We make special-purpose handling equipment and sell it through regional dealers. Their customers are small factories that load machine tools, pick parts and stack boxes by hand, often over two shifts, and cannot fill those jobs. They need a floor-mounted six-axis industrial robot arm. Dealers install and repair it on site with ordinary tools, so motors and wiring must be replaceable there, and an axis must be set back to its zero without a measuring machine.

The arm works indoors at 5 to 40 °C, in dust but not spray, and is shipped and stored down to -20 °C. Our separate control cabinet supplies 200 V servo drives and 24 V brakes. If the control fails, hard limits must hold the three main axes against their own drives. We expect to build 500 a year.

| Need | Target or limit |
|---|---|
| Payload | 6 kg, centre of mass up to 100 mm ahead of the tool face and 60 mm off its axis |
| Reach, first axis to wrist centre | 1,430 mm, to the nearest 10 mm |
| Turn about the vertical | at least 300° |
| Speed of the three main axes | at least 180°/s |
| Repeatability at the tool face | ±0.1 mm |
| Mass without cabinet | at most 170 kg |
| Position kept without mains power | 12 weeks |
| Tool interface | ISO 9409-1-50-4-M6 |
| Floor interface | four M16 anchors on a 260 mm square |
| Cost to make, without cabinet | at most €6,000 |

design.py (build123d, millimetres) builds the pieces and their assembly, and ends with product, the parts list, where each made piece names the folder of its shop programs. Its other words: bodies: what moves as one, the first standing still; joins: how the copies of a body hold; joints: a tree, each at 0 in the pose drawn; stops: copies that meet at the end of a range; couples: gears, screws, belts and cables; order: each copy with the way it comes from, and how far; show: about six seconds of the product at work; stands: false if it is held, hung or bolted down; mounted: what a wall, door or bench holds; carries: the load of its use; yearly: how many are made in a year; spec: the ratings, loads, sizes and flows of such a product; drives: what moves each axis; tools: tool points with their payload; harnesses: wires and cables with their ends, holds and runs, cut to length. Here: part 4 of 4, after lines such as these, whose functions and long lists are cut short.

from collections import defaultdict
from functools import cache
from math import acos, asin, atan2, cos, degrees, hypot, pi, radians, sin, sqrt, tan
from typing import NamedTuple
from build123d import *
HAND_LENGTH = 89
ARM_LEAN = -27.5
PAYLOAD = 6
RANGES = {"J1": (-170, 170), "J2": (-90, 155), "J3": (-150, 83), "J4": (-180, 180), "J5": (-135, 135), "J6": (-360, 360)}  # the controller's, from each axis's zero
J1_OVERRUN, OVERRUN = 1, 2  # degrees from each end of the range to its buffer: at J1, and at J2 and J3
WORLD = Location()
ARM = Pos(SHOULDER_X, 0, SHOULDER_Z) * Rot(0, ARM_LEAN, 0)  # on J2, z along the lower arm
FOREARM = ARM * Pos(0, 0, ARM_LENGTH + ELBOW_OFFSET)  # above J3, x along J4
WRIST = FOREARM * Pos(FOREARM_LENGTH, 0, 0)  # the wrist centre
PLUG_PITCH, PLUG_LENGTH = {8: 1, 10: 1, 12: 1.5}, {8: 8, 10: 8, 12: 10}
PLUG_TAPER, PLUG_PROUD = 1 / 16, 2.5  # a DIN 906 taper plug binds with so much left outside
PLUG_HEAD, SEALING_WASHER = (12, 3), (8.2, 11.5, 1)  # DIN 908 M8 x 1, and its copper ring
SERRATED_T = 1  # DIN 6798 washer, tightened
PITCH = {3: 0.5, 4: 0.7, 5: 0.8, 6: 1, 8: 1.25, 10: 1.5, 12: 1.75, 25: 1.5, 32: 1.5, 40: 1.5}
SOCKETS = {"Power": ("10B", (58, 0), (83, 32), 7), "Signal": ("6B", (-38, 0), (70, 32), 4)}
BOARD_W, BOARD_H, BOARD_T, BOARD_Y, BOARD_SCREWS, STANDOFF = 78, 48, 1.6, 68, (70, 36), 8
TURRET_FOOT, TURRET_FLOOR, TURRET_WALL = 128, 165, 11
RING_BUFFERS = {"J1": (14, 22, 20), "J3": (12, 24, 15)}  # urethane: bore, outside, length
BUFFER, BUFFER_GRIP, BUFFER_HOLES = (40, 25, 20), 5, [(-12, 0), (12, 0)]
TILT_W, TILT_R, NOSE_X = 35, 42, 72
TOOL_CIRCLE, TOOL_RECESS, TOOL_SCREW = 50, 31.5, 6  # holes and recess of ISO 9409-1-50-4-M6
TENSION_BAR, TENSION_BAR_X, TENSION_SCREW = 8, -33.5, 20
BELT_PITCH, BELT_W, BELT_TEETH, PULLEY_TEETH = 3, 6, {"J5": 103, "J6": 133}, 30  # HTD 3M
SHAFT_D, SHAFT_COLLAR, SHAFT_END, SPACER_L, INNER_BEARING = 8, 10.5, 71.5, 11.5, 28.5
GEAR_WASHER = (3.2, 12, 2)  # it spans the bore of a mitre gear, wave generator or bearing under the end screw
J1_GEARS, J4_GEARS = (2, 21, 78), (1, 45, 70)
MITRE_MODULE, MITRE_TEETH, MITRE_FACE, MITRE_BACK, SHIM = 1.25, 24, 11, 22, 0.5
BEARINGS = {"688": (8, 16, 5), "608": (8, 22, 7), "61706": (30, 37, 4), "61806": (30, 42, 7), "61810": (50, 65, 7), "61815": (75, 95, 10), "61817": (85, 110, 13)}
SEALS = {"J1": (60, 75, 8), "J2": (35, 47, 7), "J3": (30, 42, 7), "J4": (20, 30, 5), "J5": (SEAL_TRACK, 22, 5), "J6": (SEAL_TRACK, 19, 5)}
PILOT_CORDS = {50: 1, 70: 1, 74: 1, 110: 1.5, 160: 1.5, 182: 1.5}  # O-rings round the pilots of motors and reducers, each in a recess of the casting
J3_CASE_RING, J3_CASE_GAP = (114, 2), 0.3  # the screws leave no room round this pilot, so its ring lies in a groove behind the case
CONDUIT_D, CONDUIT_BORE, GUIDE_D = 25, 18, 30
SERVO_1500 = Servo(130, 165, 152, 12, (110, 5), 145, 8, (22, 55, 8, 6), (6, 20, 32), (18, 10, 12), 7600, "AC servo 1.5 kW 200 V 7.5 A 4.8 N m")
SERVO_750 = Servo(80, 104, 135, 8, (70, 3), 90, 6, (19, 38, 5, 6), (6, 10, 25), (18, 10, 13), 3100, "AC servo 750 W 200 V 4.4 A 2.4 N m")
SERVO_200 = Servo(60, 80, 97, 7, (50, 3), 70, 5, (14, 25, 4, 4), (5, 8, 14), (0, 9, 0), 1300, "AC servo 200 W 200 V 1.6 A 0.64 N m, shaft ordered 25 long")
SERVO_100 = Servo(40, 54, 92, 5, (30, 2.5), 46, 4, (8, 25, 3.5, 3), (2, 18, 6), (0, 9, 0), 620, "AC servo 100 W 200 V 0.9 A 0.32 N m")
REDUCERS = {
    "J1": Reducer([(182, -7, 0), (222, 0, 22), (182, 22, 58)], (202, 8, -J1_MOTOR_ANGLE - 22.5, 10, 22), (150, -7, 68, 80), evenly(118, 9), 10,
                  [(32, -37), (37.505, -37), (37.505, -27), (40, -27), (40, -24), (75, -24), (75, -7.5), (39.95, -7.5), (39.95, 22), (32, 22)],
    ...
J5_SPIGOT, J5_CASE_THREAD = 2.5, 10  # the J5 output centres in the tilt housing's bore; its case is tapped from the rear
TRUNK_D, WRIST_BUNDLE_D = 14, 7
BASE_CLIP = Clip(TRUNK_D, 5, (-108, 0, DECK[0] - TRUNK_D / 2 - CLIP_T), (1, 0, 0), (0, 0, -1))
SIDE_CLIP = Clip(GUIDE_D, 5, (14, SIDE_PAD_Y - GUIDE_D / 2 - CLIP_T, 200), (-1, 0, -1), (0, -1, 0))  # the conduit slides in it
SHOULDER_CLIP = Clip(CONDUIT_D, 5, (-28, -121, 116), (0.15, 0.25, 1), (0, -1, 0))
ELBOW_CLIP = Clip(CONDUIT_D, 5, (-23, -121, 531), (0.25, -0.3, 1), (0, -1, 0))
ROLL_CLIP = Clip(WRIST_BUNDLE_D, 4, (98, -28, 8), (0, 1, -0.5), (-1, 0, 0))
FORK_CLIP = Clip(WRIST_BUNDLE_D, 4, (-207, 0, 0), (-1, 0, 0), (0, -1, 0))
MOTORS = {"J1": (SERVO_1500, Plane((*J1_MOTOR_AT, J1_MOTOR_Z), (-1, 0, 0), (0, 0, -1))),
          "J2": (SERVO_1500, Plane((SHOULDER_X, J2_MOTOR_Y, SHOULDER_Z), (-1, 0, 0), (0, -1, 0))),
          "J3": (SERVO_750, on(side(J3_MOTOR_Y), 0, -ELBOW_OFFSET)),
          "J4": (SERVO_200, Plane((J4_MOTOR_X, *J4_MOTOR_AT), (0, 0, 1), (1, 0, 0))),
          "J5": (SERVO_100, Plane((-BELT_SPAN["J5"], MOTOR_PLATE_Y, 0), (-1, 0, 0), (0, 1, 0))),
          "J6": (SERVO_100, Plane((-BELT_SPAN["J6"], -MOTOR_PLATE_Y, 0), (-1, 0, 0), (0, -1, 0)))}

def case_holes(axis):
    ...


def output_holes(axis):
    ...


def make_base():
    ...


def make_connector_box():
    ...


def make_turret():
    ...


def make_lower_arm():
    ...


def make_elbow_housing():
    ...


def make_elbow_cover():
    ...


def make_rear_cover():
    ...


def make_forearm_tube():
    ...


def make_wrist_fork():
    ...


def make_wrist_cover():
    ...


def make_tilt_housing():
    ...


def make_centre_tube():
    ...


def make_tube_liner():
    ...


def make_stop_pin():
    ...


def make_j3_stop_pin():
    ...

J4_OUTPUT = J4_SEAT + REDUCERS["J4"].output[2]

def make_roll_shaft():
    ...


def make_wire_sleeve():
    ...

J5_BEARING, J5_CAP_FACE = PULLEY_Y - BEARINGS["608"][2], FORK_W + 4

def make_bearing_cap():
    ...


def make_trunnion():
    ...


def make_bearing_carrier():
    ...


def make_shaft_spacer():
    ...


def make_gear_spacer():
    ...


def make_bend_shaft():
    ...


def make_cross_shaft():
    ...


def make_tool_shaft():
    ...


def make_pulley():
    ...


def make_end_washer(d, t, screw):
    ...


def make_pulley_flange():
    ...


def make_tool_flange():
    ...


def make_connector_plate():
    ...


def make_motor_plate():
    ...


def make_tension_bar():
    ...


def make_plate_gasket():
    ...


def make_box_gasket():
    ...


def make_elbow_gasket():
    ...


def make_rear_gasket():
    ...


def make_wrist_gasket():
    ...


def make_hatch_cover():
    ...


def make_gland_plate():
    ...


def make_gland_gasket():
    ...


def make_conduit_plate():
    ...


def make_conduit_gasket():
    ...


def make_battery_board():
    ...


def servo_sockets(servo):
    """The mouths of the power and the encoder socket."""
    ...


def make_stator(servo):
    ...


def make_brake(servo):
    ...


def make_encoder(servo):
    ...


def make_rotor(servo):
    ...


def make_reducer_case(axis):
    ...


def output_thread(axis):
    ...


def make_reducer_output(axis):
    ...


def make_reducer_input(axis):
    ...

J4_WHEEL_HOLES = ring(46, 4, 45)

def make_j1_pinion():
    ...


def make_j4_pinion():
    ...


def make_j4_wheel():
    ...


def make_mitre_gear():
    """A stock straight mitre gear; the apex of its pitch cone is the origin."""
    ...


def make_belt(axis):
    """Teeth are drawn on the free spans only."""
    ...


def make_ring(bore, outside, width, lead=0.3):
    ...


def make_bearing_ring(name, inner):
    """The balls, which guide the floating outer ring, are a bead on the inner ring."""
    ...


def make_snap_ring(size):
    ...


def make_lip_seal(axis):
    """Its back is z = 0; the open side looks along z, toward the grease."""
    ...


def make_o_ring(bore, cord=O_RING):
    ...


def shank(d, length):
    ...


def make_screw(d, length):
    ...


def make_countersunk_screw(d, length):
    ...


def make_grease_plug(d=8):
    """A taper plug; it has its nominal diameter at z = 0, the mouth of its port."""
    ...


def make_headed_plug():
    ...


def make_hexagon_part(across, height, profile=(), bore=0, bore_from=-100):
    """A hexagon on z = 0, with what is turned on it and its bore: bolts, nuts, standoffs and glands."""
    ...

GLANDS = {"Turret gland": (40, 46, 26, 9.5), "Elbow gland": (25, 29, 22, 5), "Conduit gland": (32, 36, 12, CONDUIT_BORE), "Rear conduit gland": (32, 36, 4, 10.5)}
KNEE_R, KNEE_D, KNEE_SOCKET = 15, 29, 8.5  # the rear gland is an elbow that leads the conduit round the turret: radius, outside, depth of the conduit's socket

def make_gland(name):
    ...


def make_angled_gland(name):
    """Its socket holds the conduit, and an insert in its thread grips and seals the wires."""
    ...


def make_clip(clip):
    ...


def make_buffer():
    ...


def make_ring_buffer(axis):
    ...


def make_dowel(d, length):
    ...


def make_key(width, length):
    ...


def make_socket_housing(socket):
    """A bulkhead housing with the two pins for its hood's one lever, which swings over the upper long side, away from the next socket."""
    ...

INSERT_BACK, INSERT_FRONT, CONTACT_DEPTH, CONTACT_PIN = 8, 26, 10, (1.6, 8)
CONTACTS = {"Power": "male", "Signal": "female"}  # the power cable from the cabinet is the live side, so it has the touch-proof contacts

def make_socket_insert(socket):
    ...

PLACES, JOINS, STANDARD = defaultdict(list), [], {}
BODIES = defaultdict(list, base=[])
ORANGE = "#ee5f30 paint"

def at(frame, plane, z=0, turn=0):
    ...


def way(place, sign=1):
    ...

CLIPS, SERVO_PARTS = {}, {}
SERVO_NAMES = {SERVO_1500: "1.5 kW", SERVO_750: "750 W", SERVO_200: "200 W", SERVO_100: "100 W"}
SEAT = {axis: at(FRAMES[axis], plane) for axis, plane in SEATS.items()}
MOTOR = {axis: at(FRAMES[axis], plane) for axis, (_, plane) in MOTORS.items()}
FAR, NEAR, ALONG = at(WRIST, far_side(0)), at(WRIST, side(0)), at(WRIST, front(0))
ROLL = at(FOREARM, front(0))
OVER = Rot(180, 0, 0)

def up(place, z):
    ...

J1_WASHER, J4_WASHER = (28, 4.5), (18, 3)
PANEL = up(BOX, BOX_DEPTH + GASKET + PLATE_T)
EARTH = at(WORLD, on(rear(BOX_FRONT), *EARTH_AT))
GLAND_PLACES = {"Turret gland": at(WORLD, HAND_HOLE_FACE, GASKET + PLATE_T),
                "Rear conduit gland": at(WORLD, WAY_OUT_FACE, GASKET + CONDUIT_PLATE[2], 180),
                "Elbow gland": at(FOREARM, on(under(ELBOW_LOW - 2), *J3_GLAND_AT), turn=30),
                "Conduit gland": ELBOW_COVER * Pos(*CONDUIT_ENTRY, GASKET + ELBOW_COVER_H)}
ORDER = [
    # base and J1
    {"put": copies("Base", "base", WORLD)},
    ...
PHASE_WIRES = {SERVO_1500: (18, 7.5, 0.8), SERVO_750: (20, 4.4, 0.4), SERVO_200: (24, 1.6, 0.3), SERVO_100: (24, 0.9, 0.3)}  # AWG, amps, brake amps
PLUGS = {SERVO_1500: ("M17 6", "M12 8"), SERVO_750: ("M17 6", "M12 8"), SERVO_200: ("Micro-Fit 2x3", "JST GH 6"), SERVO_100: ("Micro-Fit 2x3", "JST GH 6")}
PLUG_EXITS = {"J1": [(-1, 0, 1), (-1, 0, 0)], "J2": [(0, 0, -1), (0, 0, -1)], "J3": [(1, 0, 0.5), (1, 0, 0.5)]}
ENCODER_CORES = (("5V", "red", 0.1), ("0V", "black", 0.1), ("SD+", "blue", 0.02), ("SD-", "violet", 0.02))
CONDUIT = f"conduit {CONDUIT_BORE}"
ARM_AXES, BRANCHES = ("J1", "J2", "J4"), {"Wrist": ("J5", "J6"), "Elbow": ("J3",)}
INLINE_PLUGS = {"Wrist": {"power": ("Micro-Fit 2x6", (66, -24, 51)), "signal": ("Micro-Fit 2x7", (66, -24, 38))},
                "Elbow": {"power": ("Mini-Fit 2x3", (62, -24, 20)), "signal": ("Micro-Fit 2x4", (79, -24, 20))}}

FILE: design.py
INLINE_OUT = {"Wrist": (0, 1, 0), "Elbow": (0, -1, 0)}  # the way the arm's half comes out


def spot(frame, *point):
    return [round(v, 2) for v in (frame * Pos(*point)).position]


def aim(frame, *direction):
    return [round(v, 4) for v in ((frame * Pos(*direction)).position - frame.position).normalized()]


def motor_ends(axes):
    ends = {}
    for axis in axes:
        spec = MOTORS[axis][0]
        for k, (name, part) in enumerate((("power", "brake"), ("encoder", "encoder"))):
            mouth = at(MOTOR[axis], servo_sockets(spec)[k])
            turned = {"exit": aim(MOTOR[axis], *PLUG_EXITS[axis][k])} if axis in PLUG_EXITS else {"row": aim(mouth, 1, 0, 0)}
            ends[f"{axis} {name}"] = {"on": SERVO_PARTS[axis][part if spec.socket[0] else "stator"], "by": PLUGS[spec][k], "at": spot(mouth, 0, 0, 0), "out": way(mouth),
                                      "keyed": "marker sleeve and lead length", **turned}
    return ends


def base_ends():
    ends = {"battery": {"board": "Battery board-1", "ref": "J1"},
            "earth": {"on": "Earth screw M5x8-1", "by": "ring M5", "at": spot(EARTH, 0, 0, 0), "out": aim(EARTH, 1, 0, 0), "row": way(EARTH), "after": "Earth screw M5x8-1"}}
    for name, (_, place, _, rows) in SOCKETS.items():
        ends[name.lower()] = {"on": f"{name} socket housing-1", "drawn": f"{name} socket insert-1", "by": f"heavy-duty {6 * rows}",
                              "at": spot(PANEL, *place, -INSERT_BACK), "out": way(PANEL, -1), "amps": 10}
    return ends


def inline_ends(branch, other):
    out = Vector(INLINE_OUT[branch]) * (1 if other == branch else -1)
    return {f"{branch.lower()} {name}": {"by": by, "at": spot(FOREARM, *place), "out": aim(FOREARM, *out), "row": aim(FOREARM, 1, 0, 0), "body": "elbow",
                                         "mates": f"{other}.{branch.lower()} {name}"} for name, (by, place) in INLINE_PLUGS[branch].items()}


def clip_holds(**clips):
    return {f"{name} clip": {"by": CLIPS[which], "at": spot(frame, *which.centre), "along": aim(frame, *which.along), "after": CLIPS[which]} for name, (which, frame) in clips.items()}


def gland_holds(*names):
    return {name.lower(): {"by": f"{name}-1", "at": spot(place, 0, 0, GLANDS[name][2] - 5), "along": way(place), "after": f"{name}-1"}
            for name, place in GLAND_PLACES.items() if name in names}


# Where the leads of an axis end: the plug, and the contact before their first, of its motor, its encoder and its battery pair.
def at_base(axis):
    k = list(MOTORS).index(axis)
    return ("power", 6 * k), ("signal", 4 * k), ("battery", 2 * k)


def at_elbow(axis):
    name, k = next((branch.lower(), axes.index(axis)) for branch, axes in BRANCHES.items() if axis in axes)
    return (f"{name} power", 6 * k), (f"{name} signal", 6 * k), (f"{name} signal", 6 * k + 4)


def at_motor(axis):
    return (f"{axis} power", 0), (f"{axis} encoder", 0), (f"{axis} encoder", 4)


def leads(stretches, *more):
    """The wires and the encoder cables of a harness, from each axis and the two places that it joins."""
    wires, cables = list(more), []
    for axis, start, end in stretches:
        motor, encoder, battery = zip(start(axis), end(axis))
        gauge, amps, brake = PHASE_WIRES[MOTORS[axis][0]]
        cores = [(f"{axis} U", gauge, "brown", amps), (f"{axis} V", gauge, "black", amps), (f"{axis} W", gauge, "grey", amps), ("PE", gauge, "green-yellow", 0),
                 (f"{axis} brake+", 26, "yellow", brake), (f"{axis} brake-", 26, "blue", brake)]
        wires += [[net, *(f"{name}.{first + pin}" for name, first in motor), f"AWG{awg} PTFE flex 600 V {colour}", load] for pin, (net, awg, colour, load) in enumerate(cores, 1)]
        wires += [[net, *(f"{name}.{first + pin}" for name, first in battery), f"AWG26 PTFE flex {colour}", 0.001]
                  for pin, (net, colour) in enumerate((("BAT+", "orange"), ("GND", "white")), 1)]
        cables.append({"kind": "4x0.14 screened torsion robot cable", "d": 3.2, "from": encoder[0][0], "to": encoder[1][0],
                       "cores": [[f"{axis} {net}", *(str(first + pin) for _, first in encoder), colour, load] for pin, (net, colour, load) in enumerate(ENCODER_CORES, 1)]})
    return {"wires": wires, "cables": cables}


def knee_holds(name):
    place, holder = GLAND_PLACES[name], {"by": f"{name}-1", "after": f"{name}-1"}
    return {"rear insert": {**holder, "at": spot(place, 0, 0, -6), "along": way(place)},
            "rear socket": {**holder, "at": spot(place, KNEE_R + KNEE_SOCKET / 2, 0, GLANDS[name][2] + KNEE_R), "along": aim(place, 1, 0, 0)}}


def covering(cover, *via):
    return {"via": list(via), "cover": cover}


HARNESSES = [{
    "name": "Arm", "after": "Connector box-1", "ends": {**base_ends(), **motor_ends(ARM_AXES), **inline_ends("Wrist", "Wrist"), **inline_ends("Elbow", "Elbow")},
    "holds": {**clip_holds(base=(BASE_CLIP, WORLD), shoulder=(SHOULDER_CLIP, ARM), elbow=(ELBOW_CLIP, ARM)),
              **gland_holds("Turret gland", "Conduit gland"), **knee_holds("Rear conduit gland"),
              "box": {"at": [-172, 0, 36], "along": [1, 0, 0]}},
    **leads([(axis, at_base, at_motor if axis in ARM_AXES else at_elbow) for axis in MOTORS], ["PE", "power.37", "earth.1", "1.5 mm2 green-yellow"]),
    "runs": [
        # these two loops let the connector plate swing aside when the cell is changed
        ["power", 190, [-214, 42, 76], [-208, -5, 90], [-206, -34, 68], [-200, -18, 42], "box"],
        ["signal", 175, [-216, -56, 52], [-214, -70, 30], [-222, -42, 20], [-210, -6, 26], "box"],
        ["battery", 130, [-208, 66, 40], [-200, 22, 28], "box"],
        ["earth", 100, [-180, -48, 66], [-194, -14, 42], "box"],
        ["box", 65, "base clip"],
        ["base clip", 503, [-45, 6, 22], [8, 6, 60], [8, 4, 185], [36, -8, 228], [90, 15, 218], [100, 70, 206], "turret gland"],
        covering("sleeve", "turret gland", 195, [74, 196, 216], "J1 power"),
        covering("sleeve", "turret gland", 250, [98, 192, 240], [66, 200, 318], "J1 encoder"),
        covering("sleeve", "turret gland", 185, [106, 190, 204], [150, 196, 226], "J2 power"),
        covering("sleeve", "turret gland", 150, [118, 198, 234], "J2 encoder"),
        ["base clip", 447, [-45, -6, 22], [0, -7, 60], [-2, -6, 184], [-34, -3, 216], [-78, -3, 194], [-118, -3, 166], "rear insert", 36, "rear socket"],
        covering(CONDUIT, "rear socket", 622, [-172, -70, 167], [-158, -126, 171], [-105, -162, 170], [-35, -164, 174], list(SIDE_CLIP.centre), [62, -172, 280], [84, -162, 366], "shoulder clip",
                 420, spot(ARM, -32, -113, 250), spot(ARM, -36, -113, 420), "elbow clip", 385, spot(ARM, 34, -164, 674), spot(FOREARM, 100, -170, 8), "conduit gland"),
        ["conduit gland", 90, "elbow power"],
        ["conduit gland", 80, "elbow signal"],
        ["conduit gland", 110, "J4 power"],
        ["conduit gland", 115, "J4 encoder"],
        ["conduit gland", 165, spot(FOREARM, 108, -20, 50), spot(FOREARM, 86, 12, 51), "wrist power"],
        ["conduit gland", 165, spot(FOREARM, 108, -20, 41), spot(FOREARM, 86, 12, 40), "wrist signal"],
    ]}, {
    "name": "Wrist", "after": "Connector box-1", "ends": {**inline_ends("Wrist", "Arm"), **motor_ends(BRANCHES["Wrist"])},
    "holds": clip_holds(roll=(ROLL_CLIP, FOREARM), fork=(FORK_CLIP, WRIST)),
    **leads([(axis, at_elbow, at_motor) for axis in BRANCHES["Wrist"]]),
    "runs": [
        ["wrist power", 85, spot(FOREARM, 84, -56, 34), "roll clip"],
        ["wrist signal", 80, spot(FOREARM, 84, -56, 26), "roll clip"],
        ["roll clip", 370, spot(FOREARM, 130, 0, 0), spot(FOREARM, 190, 0, 0), "fork clip"],
        ["fork clip", 100, spot(WRIST, -172, 12, 27), "J5 power"],
        ["fork clip", 105, spot(WRIST, -172, 0, 27), "J5 encoder"],
        ["fork clip", 55, "J6 power"],
        ["fork clip", 53, "J6 encoder"],
    ]}, {
    "name": "Elbow", "after": "Connector box-1", "ends": {**inline_ends("Elbow", "Arm"), **motor_ends(BRANCHES["Elbow"])},
    "holds": gland_holds("Elbow gland"),
    **leads([(axis, at_elbow, at_motor) for axis in BRANCHES["Elbow"]]),
    "runs": [
        ["elbow power", 80, "elbow gland"],
        ["elbow signal", 85, "elbow gland"],
        covering("sleeve", "elbow gland", 140, spot(FOREARM, 58, 28, -88), "J3 power"),
        covering("sleeve", "elbow gland", 150, spot(FOREARM, 72, 45, -90), "J3 encoder"),
    ]}]


def placed(piece, shape):
    return [place * shape for place in PLACES[piece]]


if __name__ == "__main__":
    assembly = Compound(children=[
        *placed("Base", make_base()),  # Base
        *placed("Centre tube", make_centre_tube()),  # Centre tube
        *placed("Tube liner", make_tube_liner()),  # Tube liner
        *placed("Turret", make_turret()),  # Turret
        *placed("Stop pin", make_stop_pin()),  # Stop pin
        *placed("J1 pinion", make_j1_pinion()),  # J1 pinion
        *placed("Lower arm", make_lower_arm()),  # Lower arm
        *placed("Elbow housing", make_elbow_housing()),  # Elbow housing
        *placed("J3 stop pin", make_j3_stop_pin()),  # J3 stop pin
        *placed("J4 wheel", make_j4_wheel()),  # J4 wheel
        *placed("Roll shaft", make_roll_shaft()),  # Roll shaft
        *placed("Wire sleeve", make_wire_sleeve()),  # Wire sleeve
        *placed("J4 pinion", make_j4_pinion()),  # J4 pinion
        *placed("Forearm tube", make_forearm_tube()),  # Forearm tube
        *placed("Wrist fork", make_wrist_fork()),  # Wrist fork
        *placed("Tilt housing", make_tilt_housing()),  # Tilt housing
        *placed("Bearing cap", make_bearing_cap()),  # Bearing cap
        *placed("Bend shaft", make_bend_shaft()),  # Bend shaft
        *placed("Bearing carrier", make_bearing_carrier()),  # Bearing carrier
        *placed("Gear spacer", make_gear_spacer()),  # Gear spacer
        *placed("Shaft spacer", make_shaft_spacer()),  # Shaft spacer
        *placed("Tool shaft", make_tool_shaft()),  # Tool shaft
        *placed("Tool flange", make_tool_flange()),  # Tool flange
        *placed("Trunnion", make_trunnion()),  # Trunnion
        *placed("Cross shaft", make_cross_shaft()),  # Cross shaft
        *placed("Motor plate", make_motor_plate()),  # Motor plate
        *placed("Tension bar", make_tension_bar()),  # Tension bar
        *placed("Pulley", make_pulley()),  # Pulley
        *placed("Pulley flange", make_pulley_flange()),  # Pulley flange
        *placed("Battery board", make_battery_board()),  # Battery board
        *placed("Box gasket", make_box_gasket()),  # Box gasket
        *placed("Connector box", make_connector_box()),  # Connector box
        *placed("Hatch cover", make_hatch_cover()),  # Hatch cover
        *placed("Gland plate", make_gland_plate()),  # Gland plate
        *placed("Gland gasket", make_gland_gasket()),  # Gland gasket
        *placed("Conduit plate", make_conduit_plate()),  # Conduit plate
        *placed("Conduit gasket", make_conduit_gasket()),  # Conduit gasket
        *placed("Elbow gasket", make_elbow_gasket()),  # Elbow gasket
        *placed("Elbow cover", make_elbow_cover()),  # Elbow cover
        *placed("Plate gasket", make_plate_gasket()),  # Plate gasket
        *placed("Connector plate", make_connector_plate()),  # Connector plate
        *placed("Rear gasket", make_rear_gasket()),  # Rear gasket
        *placed("Rear cover", make_rear_cover()),  # Rear cover
        *placed("Wrist gasket", make_wrist_gasket()),  # Wrist gasket
        *placed("Wrist cover", make_wrist_cover()),  # Wrist cover
        *placed("Motor 1.5 kW brake", make_brake(SERVO_1500)),  # Motor 1.5 kW brake
        *placed("Motor 1.5 kW encoder", make_encoder(SERVO_1500)),  # Motor 1.5 kW encoder
        *placed("Motor 1.5 kW rotor", make_rotor(SERVO_1500)),  # Motor 1.5 kW rotor
        *placed("Motor 1.5 kW stator", make_stator(SERVO_1500)),  # Motor 1.5 kW stator
        *placed("Motor 100 W brake", make_brake(SERVO_100)),  # Motor 100 W brake
        *placed("Motor 100 W encoder", make_encoder(SERVO_100)),  # Motor 100 W encoder
        *placed("Motor 100 W rotor", make_rotor(SERVO_100)),  # Motor 100 W rotor
        *placed("Motor 100 W stator", make_stator(SERVO_100)),  # Motor 100 W stator
        *placed("Motor 200 W brake", make_brake(SERVO_200)),  # Motor 200 W brake
        *placed("Motor 200 W encoder", make_encoder(SERVO_200)),  # Motor 200 W encoder
        *placed("Motor 200 W rotor", make_rotor(SERVO_200)),  # Motor 200 W rotor
        *placed("Motor 200 W stator", make_stator(SERVO_200)),  # Motor 200 W stator
        *placed("Motor 750 W brake", make_brake(SERVO_750)),  # Motor 750 W brake
        *placed("Motor 750 W encoder", make_encoder(SERVO_750)),  # Motor 750 W encoder
        *placed("Motor 750 W rotor", make_rotor(SERVO_750)),  # Motor 750 W rotor
        *placed("Motor 750 W stator", make_stator(SERVO_750)),  # Motor 750 W stator
        *placed("J1 reducer case", make_reducer_case("J1")),  # J1 reducer case
        *placed("J1 reducer input", make_reducer_input("J1")),  # J1 reducer input
        *placed("J1 reducer output", make_reducer_output("J1")),  # J1 reducer output
        *placed("J2 reducer case", make_reducer_case("J2")),  # J2 reducer case
        *placed("J2 reducer input", make_reducer_input("J2")),  # J2 reducer input
        *placed("J2 reducer output", make_reducer_output("J2")),  # J2 reducer output
        *placed("J3 reducer case", make_reducer_case("J3")),  # J3 reducer case
        *placed("J3 reducer input", make_reducer_input("J3")),  # J3 reducer input
        *placed("J3 reducer output", make_reducer_output("J3")),  # J3 reducer output
        *placed("J4 reducer case", make_reducer_case("J4")),  # J4 reducer case
        *placed("J4 reducer input", make_reducer_input("J4")),  # J4 reducer input
        *placed("J4 reducer output", make_reducer_output("J4")),  # J4 reducer output
        *placed("J5 reducer case", make_reducer_case("J5")),  # J5 reducer case
        *placed("J5 reducer input", make_reducer_input("J5")),  # J5 reducer input
        *placed("J5 reducer output", make_reducer_output("J5")),  # J5 reducer output
        *placed("J6 reducer case", make_reducer_case("J6")),  # J6 reducer case
        *placed("J6 reducer input", make_reducer_input("J6")),  # J6 reducer input
        *placed("J6 reducer output", make_reducer_output("J6")),  # J6 reducer output
        *placed("Buffer", make_buffer()),  # Buffer
        *placed("J1 buffer", make_ring_buffer("J1")),  # J1 buffer
        *placed("J3 buffer", make_ring_buffer("J3")),  # J3 buffer
        *placed("Grease plug", make_grease_plug()),  # Grease plug
        *placed("Painted plug", make_grease_plug()),  # Painted plug
        *placed("Grease plug M10", make_grease_plug(10)),  # Grease plug M10
        *placed("Grease plug M12", make_grease_plug(12)),  # Grease plug M12
        *placed("Headed plug", make_headed_plug()),  # Headed plug
        *placed("Sealing washer", make_ring(*SEALING_WASHER, 0.1)),  # Sealing washer
        *placed("Mitre gear", make_mitre_gear()),  # Mitre gear
        *placed("Power socket housing", make_socket_housing("Power")),  # Power socket housing
        *placed("Power socket insert", make_socket_insert("Power")),  # Power socket insert
        *placed("Signal socket housing", make_socket_housing("Signal")),  # Signal socket housing
        *placed("Signal socket insert", make_socket_insert("Signal")),  # Signal socket insert
        *placed("J5 belt", make_belt("J5")),  # J5 belt
        *placed("J6 belt", make_belt("J6")),  # J6 belt
        *placed("Bearing 688 inner ring", make_bearing_ring("688", inner=True)),  # Bearing 688 inner ring
        *placed("Bearing 688 outer ring", make_bearing_ring("688", inner=False)),  # Bearing 688 outer ring
        *placed("Bearing 608 inner ring", make_bearing_ring("608", inner=True)),  # Bearing 608 inner ring
        *placed("Bearing 608 outer ring", make_bearing_ring("608", inner=False)),  # Bearing 608 outer ring
        *placed("Snap ring 16", make_snap_ring("688")),  # Snap ring 16
        *placed("Snap ring 22", make_snap_ring("608")),  # Snap ring 22
        *placed("Bearing 61706 inner ring", make_bearing_ring("61706", inner=True)),  # Bearing 61706 inner ring
        *placed("Bearing 61706 outer ring", make_bearing_ring("61706", inner=False)),  # Bearing 61706 outer ring
        *placed("Bearing 61806 inner ring", make_bearing_ring("61806", inner=True)),  # Bearing 61806 inner ring
        *placed("Bearing 61806 outer ring", make_bearing_ring("61806", inner=False)),  # Bearing 61806 outer ring
        *placed("Bearing 61810 inner ring", make_bearing_ring("61810", inner=True)),  # Bearing 61810 inner ring
        *placed("Bearing 61810 outer ring", make_bearing_ring("61810", inner=False)),  # Bearing 61810 outer ring
        *placed("Bearing 61815 inner ring", make_bearing_ring("61815", inner=True)),  # Bearing 61815 inner ring
        *placed("Bearing 61815 outer ring", make_bearing_ring("61815", inner=False)),  # Bearing 61815 outer ring

        *placed("Bearing 61817 inner ring", make_bearing_ring("61817", inner=True)),  # Bearing 61817 inner ring
        *placed("Bearing 61817 outer ring", make_bearing_ring("61817", inner=False)),  # Bearing 61817 outer ring
        *placed("J1 lip seal", make_lip_seal("J1")),  # J1 lip seal
        *placed("J2 lip seal", make_lip_seal("J2")),  # J2 lip seal
        *placed("J3 lip seal", make_lip_seal("J3")),  # J3 lip seal
        *placed("J4 lip seal", make_lip_seal("J4")),  # J4 lip seal
        *placed("J5 lip seal", make_lip_seal("J5")),  # J5 lip seal
        *placed("J6 lip seal", make_lip_seal("J6")),  # J6 lip seal
        *placed("O-ring 11", make_o_ring(11)),  # O-ring 11
        *placed("O-ring 20", make_o_ring(20)),  # O-ring 20
        *placed("O-ring 32", make_o_ring(32)),  # O-ring 32
        *placed("O-ring 40", make_o_ring(40)),  # O-ring 40
        *placed("O-ring 50", make_o_ring(50, PILOT_CORDS[50])),  # O-ring 50
        *placed("O-ring 70", make_o_ring(70, PILOT_CORDS[70])),  # O-ring 70
        *placed("O-ring 74", make_o_ring(74, PILOT_CORDS[74])),  # O-ring 74
        *placed("O-ring 90", make_o_ring(90)),  # O-ring 90
        *placed("O-ring 110", make_o_ring(110, PILOT_CORDS[110])),  # O-ring 110
        *placed("O-ring 114", make_o_ring(*J3_CASE_RING)),  # O-ring 114
        *placed("O-ring 160", make_o_ring(160, PILOT_CORDS[160])),  # O-ring 160
        *placed("O-ring 182", make_o_ring(182, PILOT_CORDS[182])),  # O-ring 182
        *placed("Conduit gland", make_gland("Conduit gland")),  # Conduit gland
        *placed("Elbow gland", make_gland("Elbow gland")),  # Elbow gland
        *placed("Turret gland", make_gland("Turret gland")),  # Turret gland
        *placed("Rear conduit gland", make_angled_gland("Rear conduit gland")),  # Rear conduit gland
        *placed("Gland locknut", make_hexagon_part(46, 5, bore=40)),  # Gland locknut
        *placed("P-clip 7", make_clip(FORK_CLIP)),  # P-clip 7
        *placed("P-clip 14", make_clip(BASE_CLIP)),  # P-clip 14
        *placed("P-clip 25", make_clip(SHOULDER_CLIP)),  # P-clip 25
        *placed("P-clip 30", make_clip(SIDE_CLIP)),  # P-clip 30
        *placed("Key 2x6", make_key(2, 6)),  # Key 2x6
        *placed("Key 5x14", make_key(5, 14)),  # Key 5x14
        *placed("Key 6x25", make_key(6, 25)),  # Key 6x25
        *placed("Key 6x32", make_key(6, 32)),  # Key 6x32
        *placed("Dowel 4x10", make_dowel(4, 10)),  # Dowel 4x10
        *placed("Dowel 5x12", make_dowel(5, 12)),  # Dowel 5x12
        *placed("Dowel 8x18", make_dowel(8, 18)),  # Dowel 8x18
        *placed("End washer 28", make_end_washer(*J1_WASHER, 6)),  # End washer 28
        *placed("End washer 18", make_end_washer(*J4_WASHER, 4)),  # End washer 18
        *placed("Shim", make_ring(8.3, 14, SHIM, 0.15)),  # Shim
        *placed("Gear washer", make_ring(*GEAR_WASHER, 0.1)),  # Gear washer
        *placed("Serrated washer M4", make_ring(4.3, 8, SERRATED_T, 0.1)),  # Serrated washer M4
        *placed("Serrated washer M5", make_ring(5.3, 10, SERRATED_T, 0.1)),  # Serrated washer M5
        *placed("Washer M3", make_ring(3.2, 7, 0.5, 0.1)),  # Washer M3
        *placed("Standoff", make_hexagon_part(5.5, STANDOFF, [*shank(3, 6), (1.5, 1), (0, 1)], 3, 2)),  # Standoff
        *placed("Locknut", make_hexagon_part(5.5, 2.4, bore=3)),  # Locknut
        *placed("Tension screw", make_hexagon_part(5.5, 2, [*shank(3, TENSION_SCREW), (1.5, 1), (0, 1)])),  # Tension screw
        *placed("Countersunk screw M3x10", make_countersunk_screw(3, 10)),  # Countersunk screw M3x10
        *placed("Countersunk screw M3x16", make_countersunk_screw(3, 16)),  # Countersunk screw M3x16
        *placed("Countersunk screw M4x12", make_countersunk_screw(4, 12)),  # Countersunk screw M4x12
        *placed("Countersunk screw M6x20", make_countersunk_screw(6, 20)),  # Countersunk screw M6x20
        *placed("Screw M3x6", make_screw(3, 6)),  # Screw M3x6
        *placed("Screw M3x8", make_screw(3, 8)),  # Screw M3x8
        *placed("Screw M3x10", make_screw(3, 10)),  # Screw M3x10
        *placed("Screw M3x14", make_screw(3, 14)),  # Screw M3x14
        *placed("Screw M3x16", make_screw(3, 16)),  # Screw M3x16
        *placed("Screw M3x25", make_screw(3, 25)),  # Screw M3x25
        *placed("Screw M3x30", make_screw(3, 30)),  # Screw M3x30
        *placed("Screw M4x8", make_screw(4, 8)),  # Screw M4x8
        *placed("Screw M4x10", make_screw(4, 10)),  # Screw M4x10
        *placed("Screw M4x12", make_screw(4, 12)),  # Screw M4x12
        *placed("Screw M4x14", make_screw(4, 14)),  # Screw M4x14
        *placed("Screw M4x16", make_screw(4, 16)),  # Screw M4x16
        *placed("Earth screw M5x8", make_screw(5, 8)),  # Earth screw M5x8
        *placed("Screw M5x10", make_screw(5, 10)),  # Screw M5x10
        *placed("Painted screw M5x10", make_screw(5, 10)),  # Painted screw M5x10
        *placed("Screw M5x14", make_screw(5, 14)),  # Screw M5x14
        *placed("Screw M5x16", make_screw(5, 16)),  # Screw M5x16
        *placed("Screw M5x25", make_screw(5, 25)),  # Screw M5x25
        *placed("Screw M5x40", make_screw(5, 40)),  # Screw M5x40
        *placed("Screw M6x16", make_screw(6, 16)),  # Screw M6x16
        *placed("Painted screw M6x20", make_screw(6, 20)),  # Painted screw M6x20
        *placed("Painted screw M6x25", make_screw(6, 25)),  # Painted screw M6x25
        *placed("Screw M6x30", make_screw(6, 30)),  # Screw M6x30
        *placed("Painted screw M6x30", make_screw(6, 30)),  # Painted screw M6x30
        *placed("Screw M6x35", make_screw(6, 35)),  # Screw M6x35
        *placed("Screw M8x22", make_screw(8, 22)),  # Screw M8x22
        *placed("Painted screw M8x30", make_screw(8, 30)),  # Painted screw M8x30
        *placed("Screw M8x35", make_screw(8, 35)),  # Screw M8x35
        *placed("Screw M8x45", make_screw(8, 45)),  # Screw M8x45
        *placed("Screw M10x35", make_screw(10, 35)),  # Screw M10x35
    ])

# ================================================================ product
IRON, CAST_ALLOY, BAR_ALLOY, SHAFT_STEEL = "ductile iron", "aluminium A356", "aluminium 6061-T6", "alloy steel 42CrMo4"
MADE = {
    **dict.fromkeys(("Base", "Turret", "Lower arm"), (IRON, ORANGE)),
    **dict.fromkeys(("Connector box", "Elbow housing", "Elbow cover", "Rear cover", "Forearm tube", "Wrist fork", "Wrist cover", "Tilt housing"), (CAST_ALLOY, ORANGE)),
    "Wire sleeve": ("case-hardening steel 16MnCr5", "steel"),
    **dict.fromkeys(("Bend shaft", "Cross shaft", "Tool shaft", "Stop pin"), (SHAFT_STEEL, "steel")),
    "J3 stop pin": (SHAFT_STEEL, ORANGE),
    **dict.fromkeys(("Pulley", "Pulley flange", "Bearing cap", "Bearing carrier"), (BAR_ALLOY, "aluminium")),
    **dict.fromkeys(("Shaft spacer", "Gear spacer"), ("free-cutting steel 11SMnPb30", "steel")),
    **dict.fromkeys(("Centre tube", "Trunnion", "Tool flange"), ("steel C45", "blackened steel")),
    **dict.fromkeys(("Box gasket", "Plate gasket", "Elbow gasket", "Rear gasket", "Wrist gasket", "Gland gasket", "Conduit gasket"), ("rubber NBR", "black rubber")),
    "Roll shaft": ("steel C45", ORANGE),
    "Tube liner": ("acetal (POM)", "white plastic"),
    **dict.fromkeys(("Connector plate", "Hatch cover", "Gland plate", "Conduit plate"), ("mild steel S235", ORANGE)),
    **dict.fromkeys(("Motor plate", "Tension bar"), ("mild steel S235", "zinc steel")),
    "Battery board": ("FR4", "green plastic"),
}


def thread(d, start, end, male=False, at=(0, 0), pitches=PITCH):
    return {"male": male, "d": d, "pitch": pitches[d], "from": [*at, start], "to": [*at, end]}


def bought_units():
    units = {}
    for spec, size in SERVO_NAMES.items():
        for part, share in (("stator", 0.55), ("brake", 0.2), ("encoder", 0.05), ("rotor", 0.2)):
            units[f"Motor {size} {part}"] = {"bought": f"{spec.name}, with oil seal, 24 V brake and absolute encoder", "grams": round(share * spec.grams),
                                             "material": "steel", "finish": "steel" if part == "rotor" else "black paint"}
        _, length, _, screw = spec.shaft
        units[f"Motor {size} rotor"]["threads"] = [thread(screw, length, length - 3 * screw)]
    for axis, spec in REDUCERS.items():
        for part, grams in zip(("case", "output", "input"), spec.grams):
            units[f"{axis} reducer {part}"] = {"bought": spec.name, "grams": grams, "material": "steel", "finish": "steel"}
        face = spec.output[2]
        units[f"{axis} reducer output"]["threads"] = [thread(spec.screw, face, face - output_thread(axis), at=hole) for hole in output_holes(axis)]
    units["J4 reducer input"]["threads"] = [thread(3, -8, 2, at=hole) for hole in J4_WHEEL_HOLES]
    units["J5 reducer case"]["threads"] = [thread(3, 0, J5_CASE_THREAD, at=hole) for hole in case_holes("J5")]
    for axis in ("J2", "J3", "J5"):
        units[f"{axis} reducer case"]["finish"] = ORANGE
    for name, kind, (module, teeth), bore in (("J1 pinion", "input gear for the 50C reducer", J1_GEARS[:2], "keyed bore"), ("J4 pinion", "stock spur gear", J4_GEARS[:2], "keyed bore"),
                                              ("J4 wheel", "stock spur gear without hub", J4_GEARS[::2], "bore and screw holes")):
        units[name] = {"bought": f"{kind}, module {module}, {teeth} teeth, carburised, flanks ground to ISO 1328 grade 6, {bore} to order", "material": "steel", "finish": "steel"}
    for axis, sizes in SEALS.items():
        units[f"{axis} lip seal"] = {"bought": "rotary shaft lip seal DIN 3760 {}x{}x{}".format(*sizes), "material": "rubber FKM", "finish": "brown rubber"}
    for axis, teeth in BELT_TEETH.items():
        units[f"{axis} belt"] = {"bought": f"toothed belt HTD {teeth * BELT_PITCH}-3M-{BELT_W}", "material": "rubber CR", "finish": "black rubber"}
    for name, (size, _, _, bore) in GLANDS.items():
        kind = {"Conduit gland": "conduit gland", "Rear conduit gland": "90 degree conduit gland"}.get(name, "cable gland")
        gland = f"split {kind} M{size}x1.5" + " with a slit insert" * (bore < CONDUIT_BORE)
        units[name] = {"bought": gland, "material": "PA6", "finish": "black plastic", "threads": [thread(size, 0, -9, True)]}
    for name, d in (("Grease plug", 8), ("Painted plug", 8), ("Grease plug M10", 10), ("Grease plug M12", 12)):
        units[name] = {"bought": f"taper screw plug DIN 906 M{d}x{PLUG_PITCH[d]}", "material": "steel", "finish": ORANGE if name == "Painted plug" else "zinc steel",
                       "threads": [thread(d, PLUG_PROUD, PLUG_PROUD - PLUG_LENGTH[d], True, pitches=PLUG_PITCH)]}
    for d in (TRUNK_D, CONDUIT_D, GUIDE_D, WRIST_BUNDLE_D):
        units[f"P-clip {d}"] = {"bought": f"cable clamp DIN 3016, {d} mm", "material": "steel", "finish": ORANGE if d >= CONDUIT_D else "zinc steel"}
    for d, _ in (J1_WASHER, J4_WASHER):
        units[f"End washer {d}"] = {"bought": f"countersunk shaft end washer {d}", "material": "steel", "finish": "blackened steel"}
    for name, entry in STANDARD.items():
        if name.startswith(("Bearing", "Key")):
            units[name] = {**entry, "material": "steel", "finish": "steel"}
    for size in ("688", "608"):
        d = BEARINGS[size][1]
        units[f"Snap ring {d}"] = {"bought": f"snap ring for bores SB {d}, a circlip without lugs", "material": "spring steel", "finish": "blackened steel", "flexible": True}
    for axis, sizes in RING_BUFFERS.items():
        units[f"{axis} buffer"] = {"bought": "urethane ring buffer {}x{}x{}, 95 Shore A".format(*sizes), "material": "TPU", "finish": "#ee5f30 plastic"}
    for d in (4, 5):
        units[f"Serrated washer M{d}"] = {"bought": f"serrated lock washer DIN 6798 A {d + 0.3}", "material": "steel", "finish": "zinc steel"}
    for name, (size, _, _, rows) in SOCKETS.items():
        socket = f"heavy-duty bulkhead socket {size} for a single lever, with gasket, {6 * rows} {CONTACTS[name]} crimp contacts, 250 V 10 A"
        units[f"{name} socket housing"] = {"bought": socket, "material": "aluminium", "finish": "grey paint", "grams": 75 + 5 * rows}
        units[f"{name} socket insert"] = {"bought": socket, "material": "PC", "finish": "light grey plastic", "grams": 10 * rows}
    return {**units,
            "Mitre gear": {"bought": f"stock mitre gear, module {MITRE_MODULE}, {MITRE_TEETH} teeth, carburised and lapped", "material": "steel", "finish": "steel"},
            "Headed plug": {"bought": "screw plug with collar DIN 908 M8x1", "material": "steel", "finish": "zinc steel", "threads": [thread(8, 0, -8, True, pitches=PLUG_PITCH)]},
            "Sealing washer": {"bought": "sealing washer DIN 7603 A 8x11.5x1", "material": "copper", "finish": "copper"},
            "Gland locknut": {"bought": "gland locknut M40x1.5", "material": "brass", "finish": "nickel", "threads": [thread(40, 0, 5)]},
            "Shim": {"bought": "shim ring DIN 988 8x14x0.5", "material": "steel", "finish": "steel"},
            "Gear washer": {"bought": "shaft end washer {}x{}x{}".format(*GEAR_WASHER), "material": "steel", "finish": "zinc steel"},
            "Buffer": {"bought": "urethane stop buffer {}x{}x{}, 95 Shore A, with two steel screw seats".format(*BUFFER), "finish": "#ee5f30 plastic", "grams": 30},
            "Standoff": {"bought": "hexagon spacer M3x8, male and female", "material": "brass", "finish": "brass", "threads": [thread(3, 0, -6, True), thread(3, STANDOFF, 2)]}}


def hinge(name, carrier, moves, place, *limits):
    joint = {"name": name, "type": "hinge", "on": carrier, "moves": moves, "at": list(place.position), "axis": way(place)}
    return {**joint, "range": list(limits)} if limits else joint


def stops(axis, pairs, overrun=OVERRUN, drawn_at=0):
    return [{"joint": axis, "at": end + sign * overrun - drawn_at, "between": pair} for end, sign, pair in zip(RANGES[axis], (-1, 1), pairs)]


def geared(axis, member, ratio, against):
    return {"follows": member, "drive": axis, "ratio": ratio, "between": [f"{axis} reducer input-1", f"{axis} reducer {against}-1"], "unit": True}


def drive(axis, rated, peak, speed):
    return {"joint": axis, "by": [SERVO_PARTS[axis]["stator"], SERVO_PARTS[axis]["rotor"]], "rated": rated, "peak": peak, "speed": speed, "brake": True}


def pose(seconds, *angles):
    return {"move": dict(zip(REDUCERS, angles)), "seconds": seconds}


product = {
    "name": "Six-axis handling robot, 6 kg, 1,430 mm",
    "yearly": 500,
    "pieces": {**{name: {"folder": name.lower().replace(" ", "_"), "material": material, "finish": finish} for name, (material, finish) in MADE.items()},
               **STANDARD, **bought_units()},
    "bodies": dict(BODIES),
    "joins": JOINS,
    "joints": [
        hinge("J1", "base", "turret", Pos(0, 0, TURRET_FOOT), *RANGES["J1"]),
        hinge("J2", "turret", "lower arm", SEAT["J2"] * OVER, *(end - ARM_LEAN for end in RANGES["J2"])),
        hinge("J3", "lower arm", "elbow", SEAT["J3"] * OVER, *RANGES["J3"]),
        hinge("J4", "elbow", "forearm", up(ROLL, J4_OUTPUT), *RANGES["J4"]),
        hinge("J5", "forearm", "hand", FAR, *RANGES["J5"]),
        hinge("J6", "hand", "flange", up(ALONG, NOSE_X), *RANGES["J6"]),
        hinge("J1 centre gear", "turret", "J1 centre gear", SEAT["J1"]),
        hinge("J1 rotor", "turret", "J1 rotor", MOTOR["J1"]),
        hinge("J2 rotor", "turret", "J2 rotor", MOTOR["J2"] * OVER),
        hinge("J3 rotor", "elbow", "J3 rotor", MOTOR["J3"]),
        hinge("J4 input", "elbow", "J4 input", SEAT["J4"]),
        hinge("J4 rotor", "elbow", "J4 rotor", MOTOR["J4"]),
        hinge("J5 input", "forearm", "J5 input", up(FAR, J5_BEARING)),
        hinge("J5 rotor", "forearm", "J5 rotor", MOTOR["J5"]),
        hinge("J6 input", "hand", "J6 input", up(ALONG, INNER_BEARING)),
        hinge("J6 cross shaft", "hand", "J6 cross shaft", up(NEAR, INNER_BEARING)),
        hinge("J6 rotor", "forearm", "J6 rotor", MOTOR["J6"]),
    ],
    "stops": [*stops("J1", 2 * [["J1 buffer-1", "Base-1"]], J1_OVERRUN), *stops("J2", [["Buffer-1", "Turret-1"], ["Buffer-2", "Turret-1"]], drawn_at=ARM_LEAN),
              *stops("J3", 2 * [["J3 buffer-1", "Lower arm-1"]])],
    "couples": [
        geared("J1", "J1 centre gear", 32.54, "output"),
        {"follows": "J1 rotor", "drive": "J1 centre gear", "ratio": -J1_GEARS[2] / J1_GEARS[1], "between": ["J1 pinion-1", "J1 reducer input-1"]},
        geared("J2", "J2 rotor", 121, "output"),
        geared("J3", "J3 rotor", 121, "output"),
        geared("J4", "J4 input", -50, "output"),
        {"follows": "J4 rotor", "drive": "J4 input", "ratio": -J4_GEARS[2] / J4_GEARS[1], "between": ["J4 pinion-1", "J4 wheel-1"]},
        geared("J5", "J5 input", -80, "output"),
        {"follows": "J5 rotor", "drive": "J5 input", "between": ["Pulley-3", "Pulley-4"], "belt": "J5 belt-1"},
        geared("J6", "J6 input", -50, "output"),
        {"follows": "J6 cross shaft", "drive": "J6 input", "ratio": -1, "between": ["Mitre gear-2", "Mitre gear-1"]},
        # J5 carries the cross shaft round, and so turns this motor too; the couple has only J6's share
        {"follows": "J6 rotor", "drive": "J6 cross shaft", "between": ["Pulley-1", "Pulley-2"], "belt": "J6 belt-1"},
    ],
    # the lesser of the reducer's rating and motor x ratio x efficiency
    "drives": [drive("J1", 460, 1225, 200), drive("J2", 412, 1029, 200), drive("J3", 167, 412, 200),
               drive("J4", 25, 56, 400), drive("J5", 18, 51, 356), {**drive("J6", 11, 23, 600), "with": "J5"}],
    "tools": [{"on": "Tool flange-1", "at": list(up(ALONG, HAND_LENGTH).position), "payload_kg": PAYLOAD}],
    "carries": [{"on": ["Tool flange-1"], "newtons": 10 * PAYLOAD}],
    "order": ORDER,
    "harnesses": HARNESSES,
    "show": [pose(1.4, -50, 50, -10, 0, 77.5, 0), pose(0.7, -50, 72, -4, 0, 49.5, 0), pose(0.7, -50, 45, -12, 0, 84.5, 90),
             pose(1.6, 70, 40, -5, 90, -60, -180), pose(0.8, 80, 62, -20, 90, -55, -200), pose(1.4, 0, 0, 0, 0, 0, 0)],
    "stands": False,
    "mounted": ["Base-1"],  # on four M16 anchors, which belong to the site
    "spec": {"grams": 150000, "mates": [["Tool flange-1", f"PCD {TOOL_CIRCLE}"]]},
}
